Bomb-disposal and police crews need to talk with people through their ground robots, from a phone, at a safe distance.
We want a self-powered cellular hailer, a two-way voice unit, that clamps on the robot's accessory rail.

1. Volume is 100 a year. Unit cost is at most 900 USD for parts, labour and the first year's share of tooling.
2. We make robot accessories in small lots. Tooling may cost 2,000 USD in all, and one fitter assembles the units with hand tools.
3. It mounts on a MIL-STD-1913 rail: 21.2 mm across, 45 degree flanks, cross slots 5.23 mm wide and 3 mm deep at 10 mm pitch. We can give it 100 mm of free rail. The rail's ends are often blocked, so it must go on from above, with one hex key.
4. It stays within 330 mm long, 160 mm wide and 150 mm high at every setting, and weighs at most 2 kg.
5. The robot supplies no power. One charge must last ten hours of calls at 20 °C. Crews carry 16.8 V, 2 A lithium-ion chargers with a 5.5 x 2.1 mm barrel plug.
6. Speech must be clear at 10 m in quiet surroundings, and the unit must not howl when the person answers.
7. The crew aims the sound by hand, without tools, from 15 degrees down to 5 degrees up. The aim must not slip under the knocks in item 8.
8. It survives 100 N on the front of the loudspeaker, pushed down, rearward or sideways, and 50 N on the microphone, forward or rearward.
9. It works outdoors from -20 to 55 °C, in rain and splashes. It is never immersed.
10. Crews change the nano SIM card in the field without tools. Our workshop replaces a worn battery or a damaged loudspeaker without opening the electronics.

---

**What the needs come down to**

I estimate a mean draw of 4.5 W in a call, so ten hours take 45 Wh. A 16.8 V charger means four lithium-ion cells in series. Four 18650 cells give 14.4 V x 3.5 Ah = 50 Wh. The hard load is 100 N on the loudspeaker, because it sits at the far end of everything that holds it.

**Two tiers behind an upright panel**

The battery bay is 133.5 mm long and the main board 130 mm. In line with the 112 mm that the head and its hinge take, they would make 375 mm, over the 330 mm allowed. So the battery lies in a lower case and the boards in an upper one. This also lets the battery out through its own door. Both cases stand on a milled aluminium base, 12 mm thick, with pockets 10 mm deep underneath to save mass.

**A flat loudspeaker, open behind**

A horn loads its driver only where its mouth's circumference reaches a wavelength. At the full 160 mm width that is 343 / (3.14 x 0.16) = 680 Hz, and speech needs about 350 Hz. It would also leave no width for a microphone. A cone in a closed box sounds in all directions at low pitch, which invites howling.

I choose a stretched film between two sets of magnets, in a panel 108 x 78 mm and 25.5 mm thick. The film is PET, 0.025 mm thick, with an etched aluminium coil. Five bars on each side leave 2.5 mm to the film, which moves 0.5 mm. About 2 m of trace in an estimated 0.29 T at 2.3 A gives 1.3 N. The price is weak bass, and less loudness than a horn has in its own range.

The two magnet halves repel each other with an estimated 220 N. Two dowels guide them, and two M3 x 16 screws reach the rear frame while the halves are still 9 mm apart, then draw them shut. The dowels are off centre, so the halves fit one way only. Slots in the rear cover keep shut-in air from stiffening the film.

**A quiet place for the microphone**

An open panel is loud in front and behind, and quietest in the film's own plane. The microphone therefore sits beside the panel, 23.5 mm out from its edge, with the capsule's face 4 mm ahead of that plane. On the case it would lie in the rear sound. One screw lets it swivel 15 degrees each way.

**Gripping the rail from above**

A clamp that slides on from the end is simpler, but the ends are blocked. One jaw is fixed and the other opens 4 mm, which leaves 21.6 mm between their toes for a 21.2 mm rail. The M5 cross bolt lies in a rail slot and stops the unit lengthwise.

Sideways, 100 N acts up to 120 mm above the flanks: 12 N m over 19 mm is 630 N at a 45 degree flank. The bolt at 2.5 N m pulls with 2.5 / (0.2 x 0.005) = 2.5 kN. The clamp is 90 mm long and sits under the estimated balance point, since the head weighs about 0.58 kg.

**A tilt that holds metal on metal**

Two aluminium cheeks carry the panel between two arms of the upper case. Friction at the pivot screws alone would act at a few millimetres' radius. A star knob instead squeezes the right cheek 27 mm from the pivot, against the flange of a brass insert, so the plastic carries no clamping force.

At 1.5 kN and a friction of 0.15, two faces hold 2 x 0.15 x 1,500 x 0.027 = 12 N m. The need is 100 N x 81 mm, plus the head's weight: 8.4 N m. But 1.5 kN takes 0.2 x 0.005 x 1,500 = 1.5 N m on a 25 mm knob, which a hand may not reach. Half a turn frees it. At the lower stop a heel on each cheek meets its arm. There 100 N x 79 mm / 24 mm, shared by two heels of 63 mm², presses the plastic with 2.6 MPa.

Sideways load is worse for the arms. If the right one takes it alone, 100 N x 105 mm over 8.5² x 36.5 / 6 = 440 mm³ gives 24 MPa, along the print's layers.

**Cases without moulds**

A mould for the upper case, at perhaps 10,000 USD, is five times the tooling budget and adds 100 USD to each unit in the first year. The cases, front block, panel covers and microphone holder are therefore printed in ASA, which stands sunlight. That asks for flat faces to print on and brass inserts for the threads. A folded metal upper case would also need no mould, but it would screen the antenna under the roof.

Base, clamp, cheeks and guard rails are milled from 6061. Tray, battery door and loudspeaker plates are laser-cut, and the tray is then bent. Gaskets, cloths and film are laser-cut too, the knob is printed in resin, and the microphone's barrel is turned.

**Rain out, heat out**

The upper case's rim stands on the flanges of its four inserts, which squeeze a 1.5 mm foam gasket to 1 mm. The door's foam goes from 3 to 2 mm and the hatch's from 2 to 1.5 mm. The knob has an O-ring, switch and sockets are sealed types, and a vent patch evens out the pressure.

The amplifier's heat goes through a silicone pad into the aluminium tray. Through 3 mm of pad, 16 mm square, 2.5 W costs about 10 K.

**Wires and bought parts**

Cells, protection board, connectors, switch, potentiometer, magnets, coil and fasteners are bought. The screened microphone cable and the two loudspeaker wires end in one M8 plug on the front wall, so the head comes off without opening the case. The loudspeaker wires are potted in dovetail wells in the rear frame, which take their pull.

**Building and opening it**

The boards are screwed on the tray. The upper shell goes over them and the lower case under the tray, and four screws from below hold these three together. Base, front block and clamp follow. The pack is plugged in outside its bay and slid in, and the door hooks in and swings shut on two screws. Head, microphone, knob and hatch come last. The SIM lies under the hatch, which slides out by hand.

**Check against the brief**

- Volume and cost: not costed. Printed cases, laser-cut plates and catalogue parts serve it. The sum against 900 USD is due before release.
- Tooling and labour: not costed. No part needs a mould or press tool; the film needs a stretching rack. Hand tools: missed. The cell strips are spot-welded, so the pack must come ready welded.
- Rail: met. 90 mm of rail, from above, one 4 mm key.
- Size: met. 297 x 144 x 132 mm at the worst settings.
- Mass: 1.6 kg by estimate, to be weighed.
- Charger: met. 4 x 4.2 = 16.8 V, through a 5.5 x 2.1 mm socket for 2 A.
- Ten hours: 50 / 4.5 = 11.1 h on paper at 20 °C. The charging diode takes part of that margin, so it is to be tested. A short run calls for a low-loss circuit in its place.
- Speech at 10 m: to be tested. I estimate 88 dB at 1 m and 1 kHz, so 68 dB at 10 m. Howling is to be tested too, and would call for echo cancelling.
- Aim: met for range, 20 degrees down and 7.6 up. Holding depends on friction and is to be tested, and so is reaching the star knob between the arms with gloves on. If it slips, it needs toothed faces; if gloves can't reach the knob, a lever in its place.
- 100 N on the loudspeaker: to be tested, since the printed arms are not solid inside. The 24 MPa also leaves out their notch's sharp corner; once that is worked in, they may have to be thicker.
- 50 N on the microphone: to be tested. Its one screw pulls on its insert with about 265 N. If the insert draws out, a bolt and nut must replace it.
- Rain and cold: to be tested. The cells give less at -20 °C. Heat: missed. The PET film isn't fit for 55 °C and must change to polyimide.
- Battery and head: met. SIM: to be tested, since fingers must reach a board 16 mm below the roof through a 21 x 34 mm window. The card's holder isn't in the model yet, and must stand higher if they can't.

The weakest spot is the film's heat. A steady tone at full current would bring the foil to an estimated 170 °C, too hot for PET. Speech causes about a fifth of that rise, some 78 °C in air at 55 °C, where stretched PET already begins to soften. The amplifier's limiter must cut lasting tones, and the film must change to polyimide before release.

design.py (build123d, millimetres) builds the pieces and their assembly, and ends with product, the parts list, where each made piece names the folder of its shop programs. Its other words: bodies: what moves as one, the first standing still; joins: how the copies of a body hold; joints: a tree, each at 0 in the pose drawn; after: joints that move first; holds_by: the pair that keeps a setting, or hand, or load; stops: copies that meet at the end of a range; followers: pushed along until they touch; springs: their two ends; cables: drawn only; order: each copy with the way it comes from, and how far; show: about six seconds of the product at work; comes_out: pulls right out; flexes: a piece that bends as the hinge; yearly: how many are made in a year; spec: the ratings, loads, sizes and flows of such a product; drives: what moves each axis. Part 1 of 3:

FILE: design.py
"""Robot Fone: a self-powered cellular hailer that clamps on a ground robot's accessory rail.

x runs to the right from the base's middle, y forward from the base's rear edge, z up from the clamp's underside.
"""
from math import asin, atan2, copysign, cos, degrees, hypot, radians, sin, tan

from build123d import *


# ---- Fastenings
M3_CLEAR, M4_CLEAR, M5_CLEAR = 3.4, 4.5, 5.5
M3_SINK, M4_CBORE = 6.9, 8
M3_INSERT, M4_INSERT, M5_INSERT = 4, 6, 8
INSERT_HOLE, INSERT_FLANGE, FLANGE_T = {3: 4, 4: 5.6, 5: 6.4}, {4: 8, 5: 9}, 1  # heat-set inserts, by their thread
GAP = 0.2

# ---- Rail clamp, for a MIL-STD-1913 rail
RAIL_GAUGE_W, RAIL_GAUGE_DEPTH = 19, 4.17  # MIL-STD-1913: across the lower flanks, and how far that lies under the top
CLAMP_Y, CLAMP_L, CLAMP_H, CLAMP_RIGHT, CLAMP_R = 157, 90, 14, 22, 2
SEAT_Z, TOE_X = 6, 8.8
ROOT_X = RAIL_GAUGE_W / 2 + RAIL_GAUGE_DEPTH
TOE_Z = SEAT_Z - (ROOT_X - TOE_X)
JAW_OUT, JAW_H, JAW_SHUT, JAW_OPEN = 22, 13.7, 1.5, 4  # the smallest rail takes 1.1 of the closing
CLAMP_LEFT = -ROOT_X + JAW_SHUT
LEDGE_X, LEDGE_Z, LIP_X, LIP_PLAY, CHANNEL_W, LIP_NOTCH = -5, 10.5, -6.7, 0.05, 5, 6  # the jaw's lip lies on this ledge, and takes the flank's downward force
LIP_Z = LEDGE_Z + LIP_PLAY
BOLT_Z, BOLT_D, BOLT_L, BOLT_PITCH = 5.8, 5, 55, 0.8  # its plain shank lies in a 5.23 x 3 rail slot as the lengthwise stop
BOLT_WAY_W, BOLT_WAY_TOP, BOLT_WAY_END = 6, 8.7, 14.5
PIN_YS, PIN_Z, PIN_D, PIN_L, PIN_HOLE, PIN_GUIDE = (-26.5, 26.5), 10, 3, 30, 2.97, 3.4
SPRING_OD, SPRING_WIRE, SPRING_COILS, SPRING_FREE, SPRING_POCKET_D, SPRING_POCKET = 5, 0.5, 9, 20, 5.5, 12
PIN_PILOT, PIN_DEPTH = 2.8, 20.8
SPRING_FITTED = SPRING_POCKET + JAW_SHUT
CLAMP_SCREW_YS, CLAMP_WEB = (-38, -15, 15, 38), 3.5
KEY_X, KEY_W, KEY_L, KEY_H, KEY_PLAY = 17, 6, 36, 1.5, 0.2

# ---- Base
BASE_W, BASE_L, BASE_T = 85, 186, 12
BASE_Z, DECK_Z = CLAMP_H, CLAMP_H + BASE_T
TONGUE_W, TONGUE_END, TONGUE_R = 62, 204, 6
POCKET_DEPTH, POCKET_R = 10, 5.5
POCKETS = [(x, y, 38, 40) for x in (-20.5, 20.5) for y in (47.5, 90.5)] + [(-27.5, 138.5, 24, 50), (32, 138.5, 15, 50)]  # x, y, width, length
DECK_SCREW_X, BASE_WEB, END_YS, BLOCK_SCREW_Y = 20, 6, (13, 181), 196
DECK_SCREWS = [(s * DECK_SCREW_X, y) for y in (*END_YS, BLOCK_SCREW_Y) for s in (-1, 1)]
TENON_L, TENON_W, TENON_H, TENON_PLAYS = 26, 6, 1.2, (0.2, 0.8)  # the front tenon has room for the plastic to grow

# ---- Lower case: the battery bay, a tub that the door's gasket closes
LOWER_W, LOWER_REAR, LOWER_H, LOWER_R = 70, 8, 30, 1
LOWER_FRONT = BASE_L - GAP
DOOR_T = 4
WALL = 2.5
BAY_Y, BAY_L, BAY_LEAD_IN = 95.5, 133.5, 1  # a pack of the longest cells measures 131.8 between its two end pads
DOOR_GASKET_T, DOOR_SQUEEZE = 3, 1
PAD_H, PAD_W, PAD_SPANS = 3.5, 62, ((16, 28), (154, 177))
STOP_YS, STOP_T, STOP_H = (55, 97.5), 2, 18
DOOR_SCREW_Z, TAB_L, TAB_H, TAB_ROOM, DOOR_SWING = 18, 15, 12, 1.5, 3
JACK_Y, JACK_Z, JACK_D, JACK_L = 76, 15, 8, 13
LEAD_AT, LEAD_HOLE, LEAD_WELL = (10, 165.5), 14, 11
GROMMET_BORE, GROMMET_D, GROMMET_LIP, GROMMET_SQUEEZE = 10, 18, 2, 0.4  # the battery lead's plug, 9.3 over its corners, passes

# ---- Front block
BLOCK_W, BLOCK_H, BLOCK_KNEE, BLOCK_FACET, FACET_FOOT = 100, 27, 0.5, 3, -3
LOCK_Y = 195

# ---- Battery: four 18650 cells in series, 14.4 V, 3.5 Ah
CELL_D, CELL_L, CELL_GAP, STRIP_T, STRIP_W = 18.4, 65, 0.2, 0.3, 8
PACK_X, PACK_Y, PACK_Z = -10, BAY_Y, DECK_Z + LOWER_H / 2
CELL_XS = (PACK_X - (CELL_D + CELL_GAP) / 2, PACK_X + (CELL_D + CELL_GAP) / 2)
PACK_END = CELL_L + STRIP_T / 2
GUARD_T, GUARD_L, GUARD_H = 3.6, 56, 16
GUARD_X = CELL_XS[1] + CELL_D / 2
XT_W, XT_T, XT_POLE, XT_Y, PACK_PLUG_L, HARNESS_PLUG_L = 10.2, 5.2, 2.5, 128, 12, 10  # XT30 pair, parted at XT_Y
XT_X = GUARD_X + GUARD_T + XT_T / 2
FUSE_D, FUSE_L, FUSE_Y, DIODE_D, DIODE_L = 2.8, 7.1, 144, 5.3, 9.5
FOAM_W, FOAM_L, FOAM_T, FOAM_YS = 30, 36, 4, (PACK_Y - 40, PACK_Y + 40)
END_PAD, END_PAD_T = (30, 12, 3), 1.5
RIBBON_Y, RIBBON_W, RIBBON_T = 84, 12, 0.3

# ---- Upper case: a tray and a shell
TRAY_Z, TRAY_T, TRAY_H, TRAY_BEND = DECK_Z + LOWER_H + PAD_H, 1, 21, 1
SHELL_W, SHELL_REAR, SHELL_FRONT, SHELL_H, SHELL_R, SHELL_CORNER = 68, 11, 179, 36.5, 3.5, 2.5
RIM_GASKET_T, RIM_GASKET_W, RIM_EDGE = 1.5, 3.5, 0.4  # the inserts' flanges stop the shell with a third of the foam squeezed
FLOOR_Z = TRAY_Z + TRAY_T
SHELL_Z = FLOOR_Z + FLANGE_T
TRAY_W = SHELL_W + 2 * (GAP + TRAY_T)
SHELL_SCREW_X, SHELL_SCREW_YS, BOSS_R = 26.5, (21, 170), 5.5
SHELL_SCREWS = [(s * SHELL_SCREW_X, y) for y in SHELL_SCREW_YS for s in (-1, 1)]
BREATHER_AT, BREATHER_HOLE, BREATHER_D, BREATHER_T = (15, 42), 3, 10, 0.3
BAND_X, BAND_W, BAND_T, BAND_DROP = -11.8, 11.4, 1.5, 3
STRIP_X0, STRIP_X1, STRIP_RISE = -5, 0, 1.2
STEP_Y, RAMP_RISE, RAMP_RIGHT = 114, 3.5, 30.5
BAND_RAMP_RISE, BAND_RAMP_END = 4, 150
LOOP_Y, LOOP_W, LOOP_T, LOOP_GRIP = 32.5, 3, 1.6, 0.4
HATCH_Y, HATCH_L, HATCH_PROUD, HATCH_LAP = 83.5, 47, 0.5, 1
HATCH_T, HATCH_SKIRT, HATCH_DROP, DOVETAIL, LAND = 2.6, 1.8, 6, 1.2, 0.6
NOTCH_X, NOTCH_W, NOTCH_L, NOTCH_DEPTH = 30.3, 1.6, 12, 1.4
WINDOW_X, WINDOW_W, WINDOW_L, SEAT_PAD = 15.5, 21, 34, 7
GASKET_T, GASKET_W, GASKET_SQUEEZE, HATCH_LIFT = 2, 2, 0.5, 0.15  # the foam lifts the hatch against its dovetail, and it slides at 13 N
SEAT_DEPTH = HATCH_T - HATCH_PROUD + GASKET_T - GASKET_SQUEEZE
SWITCH_Y, SWITCH_Z, SWITCH_D, SWITCH_TRAVEL, BEZEL_D, BEZEL_H, BUTTON_D, BUTTON_H = 131, 86.5, 8, 2, 10.5, 4.5, 7.5, 6.5
SWITCH_THREAD_L, SWITCH_L, SWITCH_TAG = 7, 14.5, 4
OUTLET_X, OUTLET_Z, OUTLET_D, OUTLET_FACE, OUTLET_TAIL, OUTLET_CUP, OUTLET_POLE = -13, 73, 10, 8, 7, 3, 1.2  # a circular socket M8 to IEC 61076-2-104
PLUG_THREAD, PLUG_REACH, PLUG_D, PLUG_L = 8, 6.5, 12.5, 43
AERIAL_AT, AERIAL_W, AERIAL_L, AERIAL_T = (-18, 120), 15, 70, 0.3

# ---- Boards
BOARD_T, STANDOFF_D, STANDOFF_L, PILLAR_L = 1.6, 4.2, 4, 15
AUDIO_Y, AUDIO_W, AUDIO_L, BOARD_R, BOARD_HOLE = 95, 58, 130, 3, 3.2
AUDIO_Z = TRAY_Z + STANDOFF_L
AUDIO_TOP = AUDIO_Z + BOARD_T
PILLARS = [(x, y) for y in (52, 114) for x in (-24, 24)]
AUDIO_SCREWS = [(x, 155) for x in (-24, 24)]
MODEM_Y, MODEM_W, MODEM_L = 83, 56, 70
MODEM_Z = AUDIO_TOP + PILLAR_L
MODEM_TOP = MODEM_Z + BOARD_T
AMPLIFIER_AT, AMPLIFIER_H, HEAT_PAD, HEAT_PAD_T = (0, 102), 1.15, 16, 3.5
SINK_W, SINK_H, SINK_FLOOR, SINK_FINS, SINK_FIN = 9, 10, 1.5, 4, 0.9
PLUGS = {"battery": (13, 154), "switch": (3, 141), "speaker": (-2, 154), "link": (-12, 134)}
LINK_AT, MICROPHONE_AT, COAX_AT = (-12, 112), (14, 112), (-9.7, 94)

# ---- Volume knob and its 9 mm potentiometer
POT_AXIS, POT_FACE_Y, POT_SHAFT_L, POT_SHAFT_D, POT_FLAT, POT_FLAT_L = 6.5, 34.5, 20, 6, 4.5, 8
KNOB_Z = AUDIO_TOP + POT_AXIS
KNOB_D, KNOB_TIP_D, KNOB_H, KNOB_SLOT, KNOB_SLOT_L, KNOB_ANGLE = 10, 8.6, 5.3, 0.9, 6.8, 40
KNOB_BORE, KNOB_STEM_D, KNOB_STEM_L = 9, 8.7, 12
RING_BORE, RING_CORD, RING_Z, GROOVE_D, GROOVE_W = 5.5, 2, -2.4, 5.8, 2.5  # the stem's O-ring is squeezed by a fifth
KNOB_Y = SHELL_REAR - BAND_T - GAP

# ---- Arms, cheeks and short rails: they rise toward the panel; u runs up that slope from the pivot, w square to it
SLOPE, PIVOT_Y, PIVOT_Z = 10, 216, 95
ARM_W, ARM_SHOULDER_Y, ARM_BEVEL, ARM_TIP, ARM_TIP_R = 10, 204, 5, 9, 4
ARM_TOP = ((SHELL_Z + SHELL_H - PIVOT_Z) + (PIVOT_Y - SHELL_FRONT) * tan(radians(SLOPE))) * cos(radians(SLOPE))
CHEEK_XS, CHEEK_T, CHEEK_HUB, CHEEK_FOOT = (-27, 22), 6, 8.5, -25
CHEEK_SCREW_ZS = (-17, 10)
CHEEK_BOX_T, CHEEK_BOX_Y, CHEEK_POCKET_DEPTH, CHEEK_RIB = 13.5, 9, 11, 2.5
SIDE_GAP, NUT_SLOT, NUT_DEPTH = 0.5, 5.7, 3
SLEEVE_D, PIVOT_SLEEVE_L, PIVOT_WASHER_D, PIVOT_WASHER_T = 6, 4, 9, 0.8  # each pivot screw clamps a steel sleeve, which turns in the arm
RAIL_UNDER, RAIL_T, RAIL_FRONT, RAIL_SPLAY, RAIL_RIB, RAIL_SCREW_US = 12, 3, 66, 12, 3, (-1, 35)
LEFT_RAIL = dict(left=-13, right=2.9, rear=-9, rib=-6.5, nose=-0.5)
RIGHT_RAIL = dict(left=-12, right=6, rear=-19, rib=-4.5, nose=0.5)
TILT_DOWN = 20
HEEL_BACK, HEEL_SPAN, CHEEK_TOE, CHEEK_WAIST_Y, ARM_FOOT_Y = 24, (18, 30), (8, -33), 22, 218
TILT_LOCK_R, TILT_LOCK_ANGLE = 27, -13
STAR_D, STAR_H, STAR_HUB, STAR_HUB_H, STAR_LOBES, STUD_L, STUD_ANCHOR, M5_WASHER_T = 25, 16, 12, 8, 7, 16, (6, 10), 1  # DIN 6336
TILT_UP = round(degrees(atan2(RAIL_UNDER, -RIGHT_RAIL["rear"]) - asin(ARM_TOP / hypot(RAIL_UNDER, RIGHT_RAIL["rear"]))), 1)

# ---- Loudspeaker panel
PANEL_X, PANEL_Z, PANEL_W, PANEL_H, PANEL_R = -7.5, 76, 108, 78, 12
COVER_Y, COVER_T, FRAME_T = 264.5, 5.5, 5
VENT_D, VENT_PITCH, VENT_COUNT = 3, 12.7, 7
STATOR_T, CARRIER_T, OPENING = 1.5, 0.5, (88, 62, 3)
CORNER_SCREWS = [(x, y) for x in (-48, 48) for y in (-32, 32)]
DRAW_SCREWS, DRAW_L = [(x, 0) for x in (-48, 48)], 16  # they catch 9 before the halves meet, and close them against 220 N of repulsion
DOWELS, DOWEL_L, DOWEL_GUIDE = [(VENT_PITCH / 2, y) for y in (-35, 35)], 18, 3.2  # off centre, so the halves go together one way only
MAGNET_L, MAGNET_W, MAGNET_T, ROW_PITCH, ROWS, COMB_L = 75, 6, 3, 12.5, 5, 3
AIR_GAP = FRAME_T + CARRIER_T - MAGNET_T
MOTOR_T = FRAME_T + CARRIER_T + STATOR_T
ROW_YS = [(k - (ROWS - 1) / 2) * ROW_PITCH for k in range(ROWS)]
GAP_YS = [y + ROW_PITCH / 2 for y in ROW_YS[:-1]]
SLOT_L, SLOT_W, SLOT_PITCH, SLOTS = 14, 6, 18, 4
SOUND_SLOTS = [((k - (SLOTS - 1) / 2) * SLOT_PITCH, y) for y in GAP_YS for k in range(SLOTS)]
TERMINAL_X, TERMINAL_Y, TERMINAL_D, TERMINAL_H = -49, 25, 3, 2
WELL_X, WELL_MOUTH, WELL_W = -46.5, 4.5, 6.5  # a dovetail round each terminal, filled with epoxy
FILM_T, FOIL_T = 0.025, 0.02  # the foil with its adhesive
FILM_STRAIN, FILM_MARGIN = 0.003, 20
TRACE_W, TRACE_PITCH, TURNS, COIL_END, COIL_FOLD = 1.2, 1.5, 8, 36, -20  # 2.6 m of 17 micron foil: 3.6 ohm
FILM_STROKE = 0.5
FELT, FELT_T, FELT_SQUEEZE, FELT_ROOM = (86, 60, 7), 1.5, 0.2, (88, 66, 8)
MESH_T, GRILLE_T, GRILLE_INSET, GRILLE_RECESS, SPOT_D, SPOT_DEPTH = 0.3, 6, 1, 0.5, 7, 3.5
PORT_W, PORT_L, PORT_PITCH, PORT_GRID, PORT_WALL, COVER_EDGE = 5, 14, (8, 17.5), (11, 3), 2, 0.8
FILM_Y = COVER_Y + COVER_T + MOTOR_T
GRILLE_Y = FILM_Y + FILM_T + MOTOR_T
COVER_RECESS = FELT_T - FELT_SQUEEZE

# ---- Microphone, measured from its swivel screw on the lug's face
MIC_X, MIC_Y, MIC_Z, MIC_SWIVEL = -67.5, 275, 69, 15
MIC_ARM_H, MIC_ARM_T, MIC_LUG_END, MIC_LUG_R = 16, 4, -5.5, 5
MIC_ROOT = (PANEL_X - PANEL_W / 2 - MIC_X - MIC_ARM_H / 2 * sin(radians(MIC_SWIVEL))) / cos(radians(MIC_SWIVEL))
POD_X, POD_W, POD_REAR, POD_FRONT, POD_BOTTOM, POD_TOP, POD_WINDOW = -17.5, 16, -13, 16, -4.5, 7.5, 7.5
WEB_Z, WEB_T = 3.5, 2.5
BARREL_Z, BARREL_D, BARREL_L = 2.6, 10, 23
BARREL_BORE, BARREL_FLOOR, BARREL_LEAD = 8, 8, 4.2
CAPSULE_D, CAPSULE_H, SLEEVE_L = 6, 2.7, 5
BOOT_AT, BOOT_Z, BOOT_D, BOOT_NECK, BOOT_L = (-6.5, -9.3), -3, 6.6, 4.6, 10
TIE_X, TIE_W, TIE_T, TIE_TAIL, TIE_LEAN = -7.7, 2.5, 1, 19, 24
CABLE_D, WIRE_D = 3, 1.2

UP = (Align.CENTER, Align.CENTER, Align.MIN)
DOWN = (Align.CENTER, Align.CENTER, Align.MAX)
CUT = Mode.SUBTRACT
TO_RIGHT, TO_LEFT, TO_FRONT, TO_REAR, TO_FLOOR = (0, 90, 0), (0, -90, 0), (-90, 0, 0), (90, 0, 0), (180, 0, 0)


# ================================================================ Features and sketches
def block(x0, x1, y0, y1, z0, z1, mode=Mode.ADD):
    with Locations(((x0 + x1) / 2, (y0 + y1) / 2, (z0 + z1) / 2)):
        Box(x1 - x0, y1 - y0, z1 - z0, mode=mode)


def pegs(points, d, length, way=(0, 0, 0), mode=Mode.ADD):
    """Cylinders that start at the points and run along +z, or along way."""
    with Locations(*[Location(p, way) for p in points]):
        Cylinder(d / 2, length, align=UP, mode=mode)


def holes(points, d, depth, way=(0, 0, 0)):
    pegs(points, d, depth, way, CUT)


def countersinks(points, way=(0, 0, 0)):
    with Locations(*[Location(p, way) for p in points]):
        Cone(M3_SINK / 2, M3_CLEAR / 2, (M3_SINK - M3_CLEAR) / 2, align=UP, mode=CUT)


def on(points, z):
    return [(x, y, z) for x, y in points]


def outline(points, plane=Plane.XY):
    """A polygon; a third number in a point rounds that corner."""
    with BuildSketch() as sketch:
        with BuildLine():
            Polyline(*[p[:2] for p in points], close=True)
        make_face()
        for p in points:
            if len(p) > 2:
                fillet(sketch.vertices().sort_by_distance(p[:2])[0], p[2])
    return plane * sketch.sketch


def prism(points, plane, start, end, mode=Mode.ADD):
    """That polygon, drawn out from start to end along the plane's normal."""
    extrude(outline(points, plane.offset(start)), end - start, dir=plane.z_dir, mode=mode)


def plate(size, z0, z1, at=(0, 0), mode=Mode.ADD):
    """A plate of width, length and corner radius."""
    with BuildSketch(Plane.XY.offset(z0), mode=Mode.PRIVATE) as sketch:
        with Locations(at):
            RectangleRounded(*size)
    extrude(sketch.sketch, z1 - z0, mode=mode)


def slots(points, length, width, z0, z1, angle=0, mode=CUT):
    with BuildSketch(Plane.XY.offset(z0), mode=Mode.PRIVATE) as sketch:
        with Locations(*points):
            SlotOverall(length, width, rotation=angle)
    extrude(sketch.sketch, z1 - z0, mode=mode)


def grown(size, by):
    return size[0] + 2 * by, size[1] + 2 * by, size[2] + by


def turned(profile):
    """A piece revolved about z from its (radius, z) corners."""
    with BuildPart() as piece:
        revolve(outline(profile, Plane.XZ), Axis.Z)
    return piece.part


def sleeve(outside, bore, length):
    with BuildPart() as piece:
        Cylinder(outside / 2, length, align=UP)
        Hole(bore / 2)
    return piece.part


def hexagon(flats, z0, z1, mode=Mode.ADD):
    with BuildSketch(Plane.XY.offset(z0), mode=Mode.PRIVATE) as sketch:
        RegularPolygon(flats / 2, 6, major_radius=False)
    extrude(sketch.sketch, z1 - z0, mode=mode)


def sloped(u, w):
    """Forward and up from the pivot, for a point u up the arms' slope and w square to it."""
    a = radians(SLOPE)
    return u * cos(a) - w * sin(a), u * sin(a) + w * cos(a)


ACROSS = Plane((0, 0, 0), x_dir=(1, 0, 0), z_dir=(0, -1, 0))  # points are (x, z); it faces the rear


def section(points, y0, y1, mode=Mode.ADD):
    prism(points, ACROSS, -y1, -y0, mode)


# ================================================================ Rail clamp and base
def clamp_outline():
    half = CLAMP_L / 2
    return [(CLAMP_LEFT, -half), (CLAMP_RIGHT, -half, CLAMP_R), (CLAMP_RIGHT, half, CLAMP_R), (CLAMP_LEFT, half)]


def make_clamp_body():
    """Seat and fixed jaw for a MIL-STD-1913 rail."""
    half = CLAMP_L / 2
    with BuildPart() as body:
        prism(clamp_outline(), Plane.XY, 0, CLAMP_H)
        section([(CLAMP_LEFT, 0), (TOE_X, 0), (TOE_X, TOE_Z), (ROOT_X, SEAT_Z), (CLAMP_LEFT, SEAT_Z)], -half, half, CUT)
        block(CLAMP_LEFT, LEDGE_X, -half, half, LEDGE_Z, CLAMP_H, CUT)
        slots([(KEY_X, 0)], KEY_L, KEY_W, CLAMP_H, CLAMP_H + KEY_H, 90, Mode.ADD)
        slots([(BOLT_WAY_END - half / 2, 0)], half, BOLT_WAY_W, 0, BOLT_WAY_TOP)
        holes([(CLAMP_RIGHT, 0, BOLT_Z)], BOLT_D, CLAMP_RIGHT - TOE_X, TO_LEFT)
        holes([(0, y, SEAT_Z) for y in CLAMP_SCREW_YS], M4_CLEAR, CLAMP_H)
        holes([(0, y, SEAT_Z) for y in CLAMP_SCREW_YS], M4_CBORE, CLAMP_H - SEAT_Z - CLAMP_WEB)
        holes([(CLAMP_LEFT, y, PIN_Z) for y in PIN_YS], SPRING_POCKET_D, SPRING_POCKET, TO_RIGHT)
        holes([(CLAMP_LEFT, y, PIN_Z) for y in PIN_YS], PIN_HOLE, PIN_DEPTH, TO_RIGHT)
        holes([(CLAMP_LEFT, y, PIN_Z) for y in PIN_YS], PIN_PILOT, PIN_DEPTH + 1, TO_RIGHT)
    return body.part


def make_clamp_jaw():
    """The loose jaw; its flank takes the MIL-STD-1913 rail's other side."""
    low = LIP_Z - CHANNEL_W
    with BuildPart() as jaw:
        section([(-JAW_OUT, 0), (-TOE_X, 0), (-TOE_X, TOE_Z), (SEAT_Z - low - ROOT_X, low), (-ROOT_X, low), (-ROOT_X, LIP_Z), (LIP_X, LIP_Z), (LIP_X, JAW_H),
                 (-JAW_OUT, JAW_H)], -CLAMP_L / 2, CLAMP_L / 2)
        for y in PIN_YS:
            block(-ROOT_X, LIP_X, y - LIP_NOTCH / 2, y + LIP_NOTCH / 2, LIP_Z, JAW_H, CUT)
        holes([(-JAW_OUT, 0, BOLT_Z)], M5_CLEAR, JAW_OUT, TO_RIGHT)
        holes([(-JAW_OUT, y, PIN_Z) for y in PIN_YS], PIN_GUIDE, JAW_OUT, TO_RIGHT)
    return jaw.part


def make_jaw_spring():
    return sleeve(SPRING_OD, SPRING_OD - 2 * SPRING_WIRE, SPRING_FITTED)


def base_outline():
    w, t = BASE_W / 2, TONGUE_W / 2
    return [(-w, 0), (w, 0), (w, BASE_L), (t, BASE_L, TONGUE_R), (t, TONGUE_END, 2), (-t, TONGUE_END, 2), (-t, BASE_L, TONGUE_R), (-w, BASE_L)]


def make_base():
    with BuildPart() as base:
        prism(base_outline(), Plane.XY, 0, BASE_T)
        for x, y, width, length in POCKETS:
            plate((width, length, POCKET_R), 0, POCKET_DEPTH, (x, y), CUT)
        slots([(KEY_X, CLAMP_Y)], KEY_L + 1, KEY_W + KEY_PLAY, 0, KEY_H + GAP, 90)
        for y, play in zip(END_YS, TENON_PLAYS):
            slots([(0, y)], TENON_L + 2 * play, TENON_W + 2 * play, BASE_T - TENON_H - GAP, BASE_T)
        holes(on(SHELL_SCREWS, 0), M4_CBORE, BASE_T)  # ways for the case screws and their key
        holes(on(DECK_SCREWS, 0), M4_CLEAR, BASE_T)
        holes(on(DECK_SCREWS, 0), M4_CBORE, BASE_T - BASE_WEB)
        holes([(0, CLAMP_Y + y, 0) for y in CLAMP_SCREW_YS], 4, BASE_T)
    return base.part


# ================================================================ Lower case
DOOR_X = -LOWER_W / 2 + DOOR_T
MOUTH_X = DOOR_X + DOOR_GASKET_T - DOOR_SQUEEZE
BAY_REAR, BAY_FRONT = BAY_Y - BAY_L / 2, BAY_Y + BAY_L / 2
BAND_XS, BAND_REAR = (BAND_X - BAND_W / 2, BAND_X + BAND_W / 2), SHELL_REAR - BAND_T


def make_lower_case():
    """Open on the left only; the case screws lie in wells outside the bay. z = 0 is the deck."""
    right, ceiling, top, rim, well = LOWER_W / 2, LOWER_H - WALL, LOWER_H + PAD_H, SHELL_Z - DECK_Z, M4_CBORE / 2
    (lead_x, lead_y), lead_r, roof = LEAD_AT, LEAD_WELL / 2, well * cos(radians(45))
    with BuildPart() as case:
        block(DOOR_X, right, LOWER_REAR, LOWER_FRONT, 0, LOWER_H)
        fillet(case.edges().group_by(Axis.Z)[-1].filter_by(Axis.X).sort_by(Axis.Y)[0], LOWER_R)
        # the bay, its lead-in, the gasket's seat and the ribs behind the pack
        prism([(MOUTH_X, BAY_REAR - BAY_LEAD_IN), (MOUTH_X + 3 * BAY_LEAD_IN, BAY_REAR), (right - WALL, BAY_REAR), (right - WALL, BAY_FRONT),
               (MOUTH_X + 3 * BAY_LEAD_IN, BAY_FRONT), (MOUTH_X, BAY_FRONT + BAY_LEAD_IN)], Plane.XY, WALL, ceiling, CUT)
        block(DOOR_X, MOUTH_X, SHELL_SCREW_YS[0] + well, SHELL_SCREW_YS[1] - well, 0, LOWER_H, CUT)
        for y in STOP_YS:
            block(GUARD_X + GAP, right, y - STOP_T / 2, y + STOP_T / 2, 0, STOP_H)
        # pads under the tray, and tenons
        for y0, y1 in PAD_SPANS:
            section([(-PAD_W / 2, LOWER_H), (PAD_W / 2 + PAD_H, LOWER_H), (PAD_W / 2, top), (-PAD_W / 2, top)], y0, y1)
        slots([(x, y - STANDOFF_D / 2) for x, y in AUDIO_SCREWS], 2 * STANDOFF_D, STANDOFF_D, top - 1, top, 90)  # room for two board screws' tips
        slots([(0, y) for y in END_YS], TENON_L, TENON_W, -TENON_H, 0, mode=Mode.ADD)
        # the band's lower end stands on this piece, so that the shell's rim is flat
        prism([(BAND_REAR, rim - GAP), (BAND_REAR, rim - BAND_DROP), (PAD_SPANS[0][0] - 2, LOWER_H), (PAD_SPANS[0][0], LOWER_H), (PAD_SPANS[0][0], top),
               (SHELL_REAR - GAP, top), (SHELL_REAR - GAP, rim - GAP)], Plane.YZ, *BAND_XS)
        # wells for the case screws; the right ones have a pointed roof, to print lying
        holes(on(SHELL_SCREWS, 0), M4_CBORE, ceiling)
        for y in SHELL_SCREW_YS:
            block(DOOR_X, -SHELL_SCREW_X, y - well, y + well, 0, ceiling, CUT)
            prism([(SHELL_SCREW_X, y), (SHELL_SCREW_X - roof, y - roof), (SHELL_SCREW_X - 2 * roof, y), (SHELL_SCREW_X - roof, y + roof)], Plane.XY, 0, ceiling, CUT)
        holes(on(SHELL_SCREWS, ceiling), M4_CLEAR, WALL + PAD_H)
        # the battery lead's way, and the seat in which the tray's grommet seals
        prism([(lead_x + lead_r, BAY_FRONT), (lead_x + lead_r, lead_y + lead_r + GAP), (lead_x - lead_r, lead_y + lead_r + GAP),
               (lead_x - 2 * lead_r - lead_y + BAY_FRONT, BAY_FRONT)], Plane.XY, LOWER_H / 2, ceiling, CUT)
        holes([(*LEAD_AT, ceiling)], LEAD_WELL - 2 * GAP, WALL + PAD_H)
        holes([(*LEAD_AT, top)], GROMMET_D + 1, GROMMET_LIP - GROMMET_SQUEEZE, TO_FLOOR)
        holes(on(DECK_SCREWS[:4], 0), INSERT_HOLE[4], M4_INSERT + 2)
        holes([(DOOR_X, END_YS[0], DOOR_SCREW_Z)], INSERT_HOLE[3], M3_INSERT + 2, TO_RIGHT)
        holes([(right, JACK_Y, JACK_Z)], JACK_D + GAP, WALL, TO_LEFT)
    return case.part


def make_battery_door():
    """Aluminium, to keep its gasket squeezed between its two ends. Its tab hooks into the front block, and it swings shut. x is forward, y up, z inward."""
    low, high = DOOR_SCREW_Z - TAB_H / 2, DOOR_SCREW_Z + TAB_H / 2
    with BuildPart() as door:
        prism([(LOWER_REAR, GAP), (LOWER_FRONT, GAP), (LOWER_FRONT, low), (BASE_L + TAB_L, low, 2), (BASE_L + TAB_L, high, 2),
               (LOWER_FRONT, high), (LOWER_FRONT, LOWER_H), (LOWER_REAR, LOWER_H, LOWER_R)], Plane.XY, 0, DOOR_T)
        holes([(END_YS[0], DOOR_SCREW_Z, 0)], M3_CLEAR, DOOR_T)
        countersinks([(END_YS[0], DOOR_SCREW_Z, 0)])
        holes([(LOCK_Y, DOOR_SCREW_Z, 0)], 3, DOOR_T)
    return door.part


def make_door_gasket():
    """Closed-cell foam: its edge seals the bay's mouth, and its middle presses the pack against the ribs."""
    with BuildPart() as gasket:
        plate((BAY_L + 2 * (BAY_LEAD_IN + WALL), LOWER_H - GAP, 1), 0, DOOR_GASKET_T, (BAY_Y, (LOWER_H + GAP) / 2))
    return gasket.part


def make_front_block():
    """The bumper over the base's tongue; z = 0 is the deck."""
    w, b, t = BLOCK_W / 2, BASE_W / 2, TONGUE_W / 2 + GAP
    with BuildPart() as bumper:
        section([(-b, -BASE_T), (b, -BASE_T), (w, BLOCK_KNEE), (w, BLOCK_H), (-w, BLOCK_H), (-w, BLOCK_KNEE)], BASE_L + GAP, TONGUE_END)
        for s in (-1, 1):
            top, foot = Vector(s * (w - BLOCK_FACET), BASE_L + GAP, BLOCK_H), Vector(s * b, BASE_L + GAP, FACET_FOOT)
            split(bisect_by=Plane(top, z_dir=(foot - top).cross(Vector(s, 1, 0)) * s), keep=Keep.BOTTOM)
        prism([(-t - TONGUE_R, BASE_L), (t + TONGUE_R, BASE_L), (t, BASE_L + TONGUE_R), (t, TONGUE_END), (-t, TONGUE_END), (-t, BASE_L + TONGUE_R)],
              Plane.XY, -BASE_T, 0, CUT)
        block(-LOWER_W / 2, DOOR_X + TAB_ROOM, BASE_L, BASE_L + TAB_L + 1, DOOR_SCREW_Z - TAB_H / 2 - 0.3, DOOR_SCREW_Z + TAB_H / 2 + 0.3, CUT)
        holes([(-w, LOCK_Y, DOOR_SCREW_Z)], M3_CLEAR, 22, TO_RIGHT)
        holes(on(DECK_SCREWS[4:], 0), INSERT_HOLE[4], M4_INSERT + 2)
    return bumper.part


def make_battery_pad():
    with BuildPart() as pad:
        plate((FOAM_W, FOAM_L, 3), 0, FOAM_T)
    return pad.part


def make_end_pad():
    """Covers the live strips at one end of the pack, and takes up its play in the bay."""
    with BuildPart() as pad:
        plate(END_PAD, 0, END_PAD_T)
    return pad.part


def make_pull_ribbon():
    """Stuck round the pack; its free end hangs down behind the door, and draws the pack out."""
    r, x, t = CELL_D / 2, (CELL_D + CELL_GAP) / 2, RIBBON_T
    with BuildPart() as ribbon:
        prism([(-x - r - t, -r), (-x - r, -r), (-x - r, r, 3), (x + r, r, r - 0.01), (x + r, -r, r - 0.01), (-x, -r), (-x, -r - t), (x + r + t, -r - t, r + t - 0.01),
               (x + r + t, r + t, r + t - 0.01), (-x - r - t, r + t, 3 + t)], Plane.XY, -RIBBON_W / 2, RIBBON_W / 2)
    return ribbon.part


def make_cell():
    r = CELL_D / 2
    return turned([(0, 0), (r - 0.4, 0), (r, 0.5), (r, CELL_L - 1.7), (r - 0.4, CELL_L - 1.2), (3.3, CELL_L - 1.2), (3.3, CELL_L), (0, CELL_L)])


def make_cell_tab():
    """A strip, spot-welded on a cell's end; it stands out to take a lead."""
    # Between two cells it is welded on both and folded double; that fold, the paper rings and the pack's sleeve are left out
    with BuildPart() as tab:
        block(-STRIP_W / 2, STRIP_W / 2, -STRIP_W / 2, CELL_D / 2, 0, STRIP_T)
    return tab.part


def make_cell_bridge():
    with BuildPart() as bridge:
        Box(CELL_D + STRIP_W, STRIP_W, STRIP_T, align=UP)
        block(-STRIP_W / 4, STRIP_W / 4, 0, CELL_D / 2, 0, STRIP_T)
    return bridge.part


def make_protection_board():
    with BuildPart() as guard:
        block(0, BOARD_T, -GUARD_L / 2, GUARD_L / 2, -GUARD_H / 2, GUARD_H / 2)
        with Locations(*[(BOARD_T, y, z) for y in (4, 11, 18) for z in (-3.5, 3.5)], (BOARD_T, -10, 0)):
            Box(GUARD_T - BOARD_T, 5, 5, align=(Align.MIN, Align.CENTER, Align.CENTER))
    return guard.part


def make_power_plug(length):
    """One half of an XT30 pair; two bevels key it."""
    w, t = XT_W / 2, XT_T / 2
    with BuildPart() as half:
        prism([(-t, 1.5 - w), (1.5 - t, -w), (t - 1.5, -w), (t, 1.5 - w), (t, w), (-t, w)], Plane.XY, 0, length)
    return half.part


def make_axial(d, length):
    """The body of a fuse or diode with a lead at each end."""
    return turned([(0, 0), (d / 2, 0, 0.4), (d / 2, length, 0.4), (0, length)])


def make_charge_socket():
    """Takes a 5.5 x 2.1 barrel plug."""
    return turned([(0, -JACK_L), (3.25, -JACK_L), (3.25, -8), (JACK_D / 2, -8), (JACK_D / 2, 0), (5, 0), (5, 2), (2.85, 2), (2.85, -7), (1, -7), (1, 1), (0, 1)])


def make_socket_cap():
    # Its tether is left out
    return turned([(0, 4), (5.5, 4, 0.8), (5.5, 2), (3.2, 2), (3.2, -2), (2.7, -3), (1.5, -3), (1.5, 2), (0, 2)])


# ================================================================ Upper case
def make_tray():
    """Floor and skirts of the upper case, and the amplifier's heat sink."""
    w, r = TRAY_W / 2, TRAY_BEND
    with BuildPart() as tray:
        section([(-w, TRAY_H), (-w, 0, r + TRAY_T), (w, 0, r + TRAY_T), (w, TRAY_H), (w - TRAY_T, TRAY_H), (w - TRAY_T, TRAY_T, r),
                 (-w + TRAY_T, TRAY_T, r), (-w + TRAY_T, TRAY_H)], SHELL_REAR, SHELL_FRONT)
        holes(on(SHELL_SCREWS, 0), M4_CLEAR, TRAY_T)
        holes(on(PILLARS + AUDIO_SCREWS, 0), STANDOFF_D, TRAY_T)
        holes([(*LEAD_AT, 0)], LEAD_HOLE, TRAY_T)
        holes([(*BREATHER_AT, 0)], BREATHER_HOLE, TRAY_T)
    return tray.part


def room_outline(wall):
    """The shell's inside, with a boss in each corner."""
    w, boss, rear, front = SHELL_W / 2 - wall, SHELL_SCREW_X - BOSS_R, SHELL_SCREW_YS[0] + BOSS_R, SHELL_SCREW_YS[1] - BOSS_R
    side = [(boss, SHELL_REAR + wall), (boss, rear, BOSS_R - 1), (w, rear), (w, front), (boss, front, BOSS_R - 1), (boss, SHELL_FRONT - wall)]
    return side + [(-x, *rest) for x, *rest in reversed(side)]


def make_rim_gasket():
    """Closed-cell foam under the whole rim and round each screw; the skirts drain outside it, at both ends."""
    with BuildPart() as gasket:
        plate((SHELL_W - 2 * RIM_EDGE, SHELL_FRONT - SHELL_REAR, SHELL_CORNER), 0, RIM_GASKET_T, (0, (SHELL_REAR + SHELL_FRONT) / 2))
        prism(room_outline(RIM_GASKET_W), Plane.XY, 0, RIM_GASKET_T, CUT)
        holes(on(SHELL_SCREWS, 0), INSERT_FLANGE[4] + 2 * GAP, RIM_GASKET_T)
    return gasket.part


def make_vent_patch():
    with BuildPart() as patch:
        Cylinder(BREATHER_D / 2, BREATHER_T, align=UP)
    return patch.part


def hatch_section(play, bottom, top, lift=0):
    """The hatch's dovetail as (y, z) from the shell's rim."""
    half, neck = HATCH_L / 2 + play, SHELL_H - LAND + lift
    side = [(half + DOVETAIL, bottom), (half + DOVETAIL, neck - DOVETAIL), (half, neck), (half, top)]
    return [(HATCH_Y + y, z) for y, z in side] + [(HATCH_Y - y, z) for y, z in reversed(side)]


def tilt_lock(tilt=0):
    """Forward and up from the pivot: where the lock's stud passes the right cheek at that tilt."""
    a = radians(TILT_LOCK_ANGLE - tilt)
    return TILT_LOCK_R * sin(a), -TILT_LOCK_R * cos(a)


LUG_FACES = (CHEEK_XS[0] - CHEEK_T / 2 - SIDE_GAP, CHEEK_XS[1] + CHEEK_T / 2 + SIDE_GAP)
STUD_Y, STUD_Z = PIVOT_Y + tilt_lock()[0], PIVOT_Z + tilt_lock()[1]


def make_upper_case():
    """The shell with its band, ramps and two arms; z = 0 is its rim, and the arms' underside."""
    w, top, ceiling = SHELL_W / 2, SHELL_H, SHELL_H - WALL
    (band0, band1), pivot_z = BAND_XS, PIVOT_Z - SHELL_Z
    with BuildPart() as shell:
        section([(-w + RIM_EDGE, 0), (w - RIM_EDGE, 0), (w, RIM_EDGE), (w, top, SHELL_R), (-w, top, SHELL_R), (-w, RIM_EDGE)], SHELL_REAR, SHELL_FRONT)
        fillet(shell.faces().sort_by(Axis.Y)[0].edges().filter_by_position(Axis.Z, 2, top + 1), SHELL_CORNER)
        # arms, each notched for a cheek; the notch's upright end is the stop for the cheek's heel
        tip, chin = [(PIVOT_Y + y, pivot_z + z) for y, z in (sloped(ARM_TIP, ARM_TOP), sloped(ARM_TIP, -ARM_TOP))]
        arm = [(SHELL_FRONT, top), (*tip, ARM_TIP_R), (*chin, 7), (ARM_FOOT_Y, 0), (SHELL_FRONT, 0)]
        stop_y, stop_top = PIVOT_Y - HEEL_BACK, pivot_z - HEEL_SPAN[0] + 1
        prism(arm, Plane.YZ, -w, -w + ARM_W)
        prism(arm, Plane.YZ, w - ARM_W, w)
        block(CHEEK_XS[1] - CHEEK_T / 2, w - ARM_W, SHELL_FRONT, stop_y, 0, stop_top)
        prism([(stop_y, 0), (2 * PIVOT_Y, 0), (2 * PIVOT_Y, 2 * top), (ARM_SHOULDER_Y, 2 * top), (ARM_SHOULDER_Y, pivot_z + 3), (stop_y, stop_top)], Plane.YZ, *LUG_FACES, CUT)
        holes([(-w, PIVOT_Y, pivot_z)], SLEEVE_D + GAP, SHELL_W, TO_RIGHT)
        for face, s, way in zip(LUG_FACES, (-1, 1), (TO_LEFT, TO_RIGHT)):
            holes([(face + s * (PIVOT_SLEEVE_L - SIDE_GAP - GAP), PIVOT_Y, pivot_z)], PIVOT_WASHER_D + 0.6, ARM_W, way)
        holes([(LUG_FACES[1], STUD_Y, STUD_Z - SHELL_Z)], INSERT_HOLE[5], ARM_W, TO_RIGHT)
        holes([(LUG_FACES[1], STUD_Y, STUD_Z - SHELL_Z)], INSERT_FLANGE[5] + 2 * GAP, FLANGE_T - SIDE_GAP, TO_RIGHT)
        prism([(w, PIVOT_Y + ARM_BEVEL), (w, PIVOT_Y + 3 * ARM_BEVEL), (w - ARM_BEVEL, PIVOT_Y + 3 * ARM_BEVEL)], Plane.XY, 0, 2 * top, CUT)
        # the room, with its screw bosses and the pad under the hatch
        prism(room_outline(WALL), Plane.XY, 0, ceiling, CUT)
        holes(on(SHELL_SCREWS, 0), INSERT_HOLE[4], M4_INSERT + 2)
        block(STRIP_X1 - WALL, w - WALL + 1, HATCH_Y - HATCH_L / 2 - 4, HATCH_Y + HATCH_L / 2 + 4, top - SEAT_PAD, ceiling + 0.5)
        # band, strip and ramps
        band_top = top + BAND_T
        prism([(BAND_REAR, 0), (SHELL_REAR + 1, 0), (SHELL_REAR + 1, top - 2), (SHELL_FRONT, top - 2), (SHELL_FRONT, band_top), (BAND_RAMP_END, band_top),
               (STEP_Y - 1, band_top + BAND_RAMP_RISE), (STEP_Y - 1, band_top), (BAND_REAR, band_top)], Plane.YZ, band0, band1)
        prism([(SHELL_REAR, top - SHELL_CORNER), (SHELL_FRONT, top - 2), (SHELL_FRONT, top + STRIP_RISE), (STEP_Y, top + RAMP_RISE + 0.5),
               (STEP_Y, top + STRIP_RISE), (SHELL_REAR, top + STRIP_RISE)], Plane.YZ, STRIP_X0, STRIP_X1)
        prism([(STEP_Y, top), (SHELL_FRONT, top), (STEP_Y, top + RAMP_RISE)], Plane.YZ, band1, RAMP_RIGHT)
        # the hatch's way and window
        prism(hatch_section(GAP, top - SEAT_DEPTH, top + 1), Plane.YZ, STRIP_X1, w, CUT)
        block(w + HATCH_LAP - HATCH_SKIRT - GAP, w, HATCH_Y - HATCH_L / 2 - GAP, HATCH_Y + HATCH_L / 2 + GAP, top + HATCH_PROUD - HATCH_DROP - GAP, top, CUT)
        plate((WINDOW_W, WINDOW_L, 3), top - SEAT_PAD, top, (WINDOW_X, HATCH_Y), CUT)
        # knob, switch and the head's socket
        holes([(BAND_X, BAND_REAR, KNOB_Z - SHELL_Z)], KNOB_BORE, BAND_T + WALL, TO_FRONT)
        with Locations(Location((BAND_X, BAND_REAR, KNOB_Z - SHELL_Z), TO_FRONT)):
            Cone(KNOB_BORE / 2 + RIM_EDGE, KNOB_BORE / 2, RIM_EDGE, align=UP, mode=CUT)  # leads the O-ring in
        holes([(w, SWITCH_Y, SWITCH_Z - SHELL_Z)], SWITCH_D + GAP, WALL, TO_LEFT)
        holes([(OUTLET_X, SHELL_FRONT, OUTLET_Z - SHELL_Z)], OUTLET_D + GAP, WALL, TO_REAR)
    return shell.part


def make_hatch():
    """Covers the SIM card and slides out to the right; z = 0 is the shell's rim."""
    left, right, top = STRIP_X1 + GAP, SHELL_W / 2 + HATCH_LAP, SHELL_H + HATCH_PROUD
    with BuildPart() as hatch:
        section([(left, top - HATCH_T), (right - HATCH_SKIRT, top - HATCH_T), (right - HATCH_SKIRT, top - HATCH_DROP), (right, top - HATCH_DROP),
                 (right, top, SHELL_R + HATCH_PROUD), (left, top)], HATCH_Y - HATCH_L / 2, HATCH_Y + HATCH_L / 2)
        prism(hatch_section(0, top - HATCH_T, SHELL_H, HATCH_LIFT), Plane.YZ, left, RAMP_RIGHT)
        section([(left, top - HATCH_T), (left + 1.2, top - HATCH_T), (left, top - HATCH_T + 1.2)], HATCH_Y - HATCH_L, HATCH_Y + HATCH_L, CUT)  # rides over the foam
        slots([(NOTCH_X, HATCH_Y)], NOTCH_L, NOTCH_W, top - NOTCH_DEPTH, top, 90)
    return hatch.part


def make_hatch_gasket():
    window = (WINDOW_W, WINDOW_L, 3)
    with BuildPart() as gasket:
        plate(grown(window, GASKET_W), 0, GASKET_T)
        plate(window, 0, GASKET_T, mode=CUT)
    return gasket.part


def make_cross_band():
    """An elastic loop round the upper case, with a square bar over band and strip; y is the height over the tray's underside."""
    top, r = SHELL_Z + SHELL_H - TRAY_Z, TRAY_BEND + TRAY_T

    def ring(t):
        skirt, side, bar0, bar1 = TRAY_W / 2 + t, SHELL_W / 2 + t, BAND_XS[0] - t / 2, STRIP_X1 + t / 2
        return [(-skirt, -t, r + t), (skirt, -t, r + t), (skirt, TRAY_H), (side, top - SHELL_R - 2), (side, top + t, SHELL_R + t), (bar1, top + t),
                (bar1, top + BAND_T + 0.7 * t), (bar0, top + BAND_T + 0.7 * t), (bar0, top + t), (-side, top + t, SHELL_R + t), (-side, top - SHELL_R - 2), (-skirt, TRAY_H)]

    with BuildPart() as loop:
        prism(ring(LOOP_T), Plane.XY, 0, LOOP_W)
        prism(ring(-LOOP_GRIP), Plane.XY, 0, LOOP_W, CUT)
    return loop.part


def make_volume_knob():
    """Takes a 6 mm shaft with a 4.5 mm flat; a dab of silicone keeps it on."""
    shaft_end, stem = KNOB_Y - (POT_FACE_Y - POT_SHAFT_L), KNOB_STEM_D / 2
    low, high = RING_Z - GROOVE_W / 2, RING_Z + GROOVE_W / 2
    with BuildPart() as knob:
        revolve(outline([(0, -KNOB_STEM_L), (stem - 0.3, -KNOB_STEM_L), (stem, 0.3 - KNOB_STEM_L), (stem, low), (GROOVE_D / 2, low), (GROOVE_D / 2, high), (stem, high),
                         (stem, 0), (KNOB_D / 2, 0), (KNOB_D / 2, 1), (KNOB_TIP_D / 2, KNOB_H, 0.8), (0, KNOB_H)], Plane.XZ), Axis.Z)
        with BuildSketch(Plane.XY.offset(shaft_end)):
            Circle(POT_SHAFT_D / 2 + 0.05)
            with Locations((0, POT_FLAT + 0.05)):
                Rectangle(POT_SHAFT_D, POT_SHAFT_D, mode=CUT)
        extrude(amount=-KNOB_STEM_L, mode=CUT)
        slots([(0, 0)], KNOB_SLOT_L, KNOB_SLOT, KNOB_H - 1.2, KNOB_H)
    return knob.part


def make_knob_ring():
    with BuildPart() as ring:
        Torus((RING_BORE + RING_CORD) / 2, RING_CORD / 2)
    return ring.part


def make_potentiometer():
    """z = 0 is its mounting face; it stands on the board at -y."""
    with BuildPart() as pot:
        block(-4.75, 4.75, -POT_AXIS, 4.85, -7, 0)
        pegs([(0, 0, 0)], 7, 7)
        holes([(0, 0, 0)], POT_SHAFT_D + 0.06, 7)
    return pot.part


def make_potentiometer_shaft():
    with BuildPart() as shaft:
        Cylinder(POT_SHAFT_D / 2, POT_SHAFT_L, align=UP)
        block(-POT_SHAFT_D, POT_SHAFT_D, POT_FLAT - POT_SHAFT_D / 2, POT_SHAFT_D, POT_SHAFT_L - POT_FLAT_L, POT_SHAFT_L, CUT)
    return shaft.part


def make_switch():
    """Goes through its hole from outside and seals under its bezel; z = 0 is the wall's outer face."""
    r, body = SWITCH_D / 2, SWITCH_D / 2 - 0.5
    with BuildPart() as switch:
        revolve(outline([(0, -SWITCH_L), (body, -SWITCH_L), (body, -SWITCH_THREAD_L), (r, -SWITCH_THREAD_L), (r, 0), (BEZEL_D / 2, 0), (BEZEL_D / 2, BEZEL_H, 1),
                         (0, BEZEL_H)], Plane.XZ), Axis.Z)
        holes([(0, 0, 0.5)], BUTTON_D + 0.1, BEZEL_H)
        with Locations((-2.5, 0, -SWITCH_L), (2.5, 0, -SWITCH_L)):
            Box(0.5, 2, SWITCH_TAG, align=DOWN)
    return switch.part


def make_switch_button():
    return turned([(0, 0.5), (BUTTON_D / 2, 0.5), (BUTTON_D / 2, BUTTON_H, 1.2), (0, BUTTON_H)])


def make_panel_nut(d, flats, height):
    with BuildPart() as nut:
        hexagon(flats, 0, height)
        Hole(d / 2)
    return nut.part

def make_grommet():
    r, flange, bore = LEAD_HOLE / 2, GROMMET_D / 2, GROMMET_BORE / 2
    return turned([(bore, -GROMMET_LIP), (flange, -GROMMET_LIP, 0.8), (flange, 0), (r, 0), (r, TRAY_T), (flange, TRAY_T), (flange, TRAY_T + GROMMET_LIP, 0.8),
                   (bore, TRAY_T + GROMMET_LIP)])


def make_head_socket():
    """Fitted from inside, and sealed under its flange; z = 0 is the wall's inner face."""
    r, floor = OUTLET_D / 2, OUTLET_FACE - PLUG_REACH - 0.5
    with BuildPart() as socket:
        revolve(outline([(0, -OUTLET_TAIL), (r, -OUTLET_TAIL), (r, -2), (r + 1.5, -2), (r + 1.5, 0), (r, 0), (r, OUTLET_FACE), (PLUG_THREAD / 2, OUTLET_FACE),
                         (PLUG_THREAD / 2, floor), (2.7, floor), (2.7, OUTLET_FACE - 0.5), (0, OUTLET_FACE - 0.5)], Plane.XZ), Axis.Z)
        pegs([(a * OUTLET_POLE, b * OUTLET_POLE, -OUTLET_TAIL) for a in (-1, 1) for b in (-1, 1)], 1.4, OUTLET_CUP, TO_FLOOR)
    return socket.part


def make_head_plug():
    """The three outside leads are potted in its gland; z = 0 is the end of its threaded ring."""
    r, body, ring, gland = PLUG_THREAD / 2, PLUG_D / 2, 11, PLUG_L - 10
    return turned([(2.8, 0), (r - 0.4, 0), (r, 0.4), (r, PLUG_REACH), (r + 1, PLUG_REACH), (r + 1, ring), (body, ring), (body, gland), (body - 0.8, gland),
                   (body - 0.8, PLUG_L), (2.5, PLUG_L), (2.5, gland), (0, gland), (0, PLUG_REACH + 0.5), (2.8, PLUG_REACH + 0.5)])


def make_audio_board():
    with BuildPart() as board:
        plate((AUDIO_W, AUDIO_L, BOARD_R), 0, BOARD_T)
        holes([(x, y - AUDIO_Y, 0) for x, y in PILLARS + AUDIO_SCREWS], BOARD_HOLE, BOARD_T)
    return board.part


def make_cellular_board():
    with BuildPart() as board:
        plate((MODEM_W, MODEM_L, BOARD_R), 0, BOARD_T)
        holes([(x, y - MODEM_Y, 0) for x, y in PILLARS], BOARD_HOLE, BOARD_T)
    return board.part


def make_amplifier_chip():
    """HTSSOP-28."""
    with BuildPart() as chip:
        Box(9.7, 4.4, AMPLIFIER_H, align=UP)
        with GridLocations(0.65, 5.4, 14, 2):
            Box(0.25, 1, 0.5, align=UP)
    return chip.part


def make_heat_sink():
    with BuildPart() as sink:
        Box(SINK_W, SINK_W, SINK_FLOOR, align=UP)
        with GridLocations((SINK_W - SINK_FIN) / (SINK_FINS - 1), 0, SINK_FINS, 1):
            Box(SINK_FIN, SINK_W, SINK_H, align=UP)
    return sink.part


def make_thermal_pad():
    with BuildPart() as pad:
        Box(HEAT_PAD, HEAT_PAD, HEAT_PAD_T, align=UP)
    return pad.part


def make_antenna():
    with BuildPart() as antenna:
        plate((AERIAL_W, AERIAL_L, 1), -AERIAL_T, 0)
    return antenna.part


def make_pillar():
    with BuildPart() as pillar:
        hexagon(5.5, 0, PILLAR_L)
        pegs([(0, 0, 0)], 3, 6, TO_FLOOR)
        holes([(0, 0, PILLAR_L)], 3, 7, TO_FLOOR)
    return pillar.part


# ================================================================ Cheeks and short rails
CHEEK_FRONT = COVER_Y - PIVOT_Y


def rail_line(y, drop=0):
    """The rails' underside, that far ahead of the pivot."""
    return y, (RAIL_UNDER - drop) / cos(radians(SLOPE)) + y * tan(radians(SLOPE))


def cheek_floor(y, rise=0):
    """The cheek's lower edge, that far ahead of the pivot."""
    return y, -CHEEK_HUB + rise + (CHEEK_FOOT + CHEEK_HUB) * y / CHEEK_FRONT


def heel(below):
    """The heel's face, which lies flat on the arm at the lower stop, that far below the pivot."""
    a = radians(TILT_DOWN)
    return below * sin(a) - HEEL_BACK * cos(a), -below * cos(a) - HEEL_BACK * sin(a)


def cheek_outline():
    return [(*heel(HEEL_SPAN[0]), 2), (*heel(HEEL_SPAN[1]), 1), (*CHEEK_TOE, 6), (*cheek_floor(CHEEK_WAIST_Y), 8), (*cheek_floor(CHEEK_FRONT), 1),
            rail_line(CHEEK_FRONT), (*rail_line(-CHEEK_HUB), 1)]


def lock_slot():
    """The arc that the lock's stud runs in, a degree longer than the tilt at each end."""
    with BuildSketch() as sketch:
        with BuildLine(mode=Mode.PRIVATE) as way:
            RadiusArc(tilt_lock(TILT_UP + 1), tilt_lock(-TILT_DOWN - 1), -TILT_LOCK_R)
        SlotArc(way.line.edges()[0], M5_CLEAR)
    return sketch.sketch


def cheek_box():
    return [cheek_floor(CHEEK_BOX_Y), (*cheek_floor(CHEEK_FRONT), 1), rail_line(CHEEK_FRONT), rail_line(CHEEK_BOX_Y)]


def cheek_pockets():
    rear, front, r = CHEEK_BOX_Y + CHEEK_RIB, CHEEK_FRONT - CHEEK_RIB, 3.2
    middle = (rear + front) / 2
    return [[(*cheek_floor(a, CHEEK_RIB), r), (*cheek_floor(b, CHEEK_RIB), r), (*rail_line(b, CHEEK_RIB), r), (*rail_line(a, CHEEK_RIB), r)]
            for a, b in ((rear, middle - CHEEK_RIB / 2), (middle + CHEEK_RIB / 2, front))]


CHEEK_TAP_DEPTH, CHEEK_DRILL_DEPTH = 6, 7
CHEEK_TAPS = ([((*sloped(u, RAIL_UNDER), 0), (*sloped(0, -1), 0)) for u in RAIL_SCREW_US]
              + [((CHEEK_FRONT, z, 0), (-1, 0, 0)) for z in CHEEK_SCREW_ZS])


def cheek_features(inward):
    """Pivot hole, the slot that holds its nut, and the tapped holes in the edges."""
    holes([(0, 0, -CHEEK_T / 2)], M3_CLEAR, CHEEK_T)
    slots([(0, 0)], NUT_SLOT + 4, NUT_SLOT, *sorted((inward * (CHEEK_T / 2 - NUT_DEPTH), inward * CHEEK_T / 2)))
    for at, along in CHEEK_TAPS:
        with Locations(Plane(at, z_dir=along)):
            Cylinder(1.5, CHEEK_TAP_DEPTH, align=UP, mode=CUT)
            Cylinder(1.25, CHEEK_DRILL_DEPTH, align=UP, mode=CUT)


def make_left_cheek():
    """x is forward from the pivot, y up, z to the right."""
    with BuildPart() as cheek:
        prism(cheek_outline(), Plane.XY, -CHEEK_T / 2, CHEEK_T / 2)
        cheek_features(1)
    return cheek.part


def make_right_cheek():
    """As the left one, with the lock's slot, and a ribbed box on its inner side that braces the panel."""
    inner = -CHEEK_T / 2 - CHEEK_BOX_T
    with BuildPart() as cheek:
        prism(cheek_outline(), Plane.XY, -CHEEK_T / 2, CHEEK_T / 2)
        prism(cheek_box(), Plane.XY, inner, -CHEEK_T / 2)
        for pocket in cheek_pockets():
            prism(pocket, Plane.XY, inner, inner + CHEEK_POCKET_DEPTH, CUT)
        extrude(lock_slot(), CHEEK_T / 2, both=True, mode=CUT)
        cheek_features(-1)
    return cheek.part


def make_tilt_knob():
    with BuildPart() as knob:
        with BuildSketch(Plane.XY.offset(STAR_HUB_H)) as star:
            Circle(STAR_D / 2)
            with PolarLocations(0.56 * STAR_D, STAR_LOBES):
                Circle(0.15 * STAR_D, mode=CUT)
            fillet(star.vertices(), 1.5)
        extrude(amount=STAR_H - STAR_HUB_H)
        chamfer(knob.faces().sort_by(Axis.Z)[-1].edges(), 0.8)
        pegs([(0, 0, 0)], STAR_HUB, STAR_HUB_H)
        holes([(0, 0, 0)], *STUD_ANCHOR)
    return knob.part


def make_tilt_stud():
    d, length = STUD_ANCHOR
    return turned([(0, length), (d / 2, length), (d / 2, 0), *shank(5, STUD_L)])


def rail_outline(left, right, rear, rib, nose):
    return [(left, rear), (right, rear), (right, RAIL_FRONT - RAIL_SPLAY), (nose, RAIL_FRONT), (left, RAIL_FRONT)]


def rib_outline(left, right, rear, rib, nose):
    r = RAIL_RIB / 2
    return [(rib - r, rear + 1, r - 0.1), (rib + r, rear + 1, r - 0.1), (rib + r, RAIL_FRONT), (rib - r, RAIL_FRONT)]


def short_rail(sizes):
    """x = 0 is the line of its screws, y = 0 lies over the pivot."""
    with BuildPart() as rail:
        prism(rail_outline(**sizes), Plane.XY, 0, RAIL_T)
        prism(rib_outline(**sizes), Plane.XY, RAIL_T, RAIL_T + RAIL_RIB)
        chamfer(rail.faces().sort_by(Axis.Z)[-1].edges(), 0.3)
        holes([(0, u, 0) for u in RAIL_SCREW_US], M3_CLEAR, RAIL_T)
    return rail.part


def make_left_rail():
    return short_rail(LEFT_RAIL)


def make_right_rail():
    return short_rail(RIGHT_RAIL)


# ================================================================ Loudspeaker: in each piece z points away from the film
PANEL = (PANEL_W, PANEL_H, PANEL_R)
VENT_XS = [(k - (VENT_COUNT - 1) / 2) * VENT_PITCH for k in range(VENT_COUNT)]
CHEEK_SCREWS = [(x - PANEL_X, PIVOT_Z + z - PANEL_Z) for x in CHEEK_XS for z in CHEEK_SCREW_ZS]
CHEEK_FEET = [(x - PANEL_X - CHEEK_T / 2 - box, x - PANEL_X + CHEEK_T / 2) for x, box in zip(CHEEK_XS, (0, CHEEK_BOX_T))]
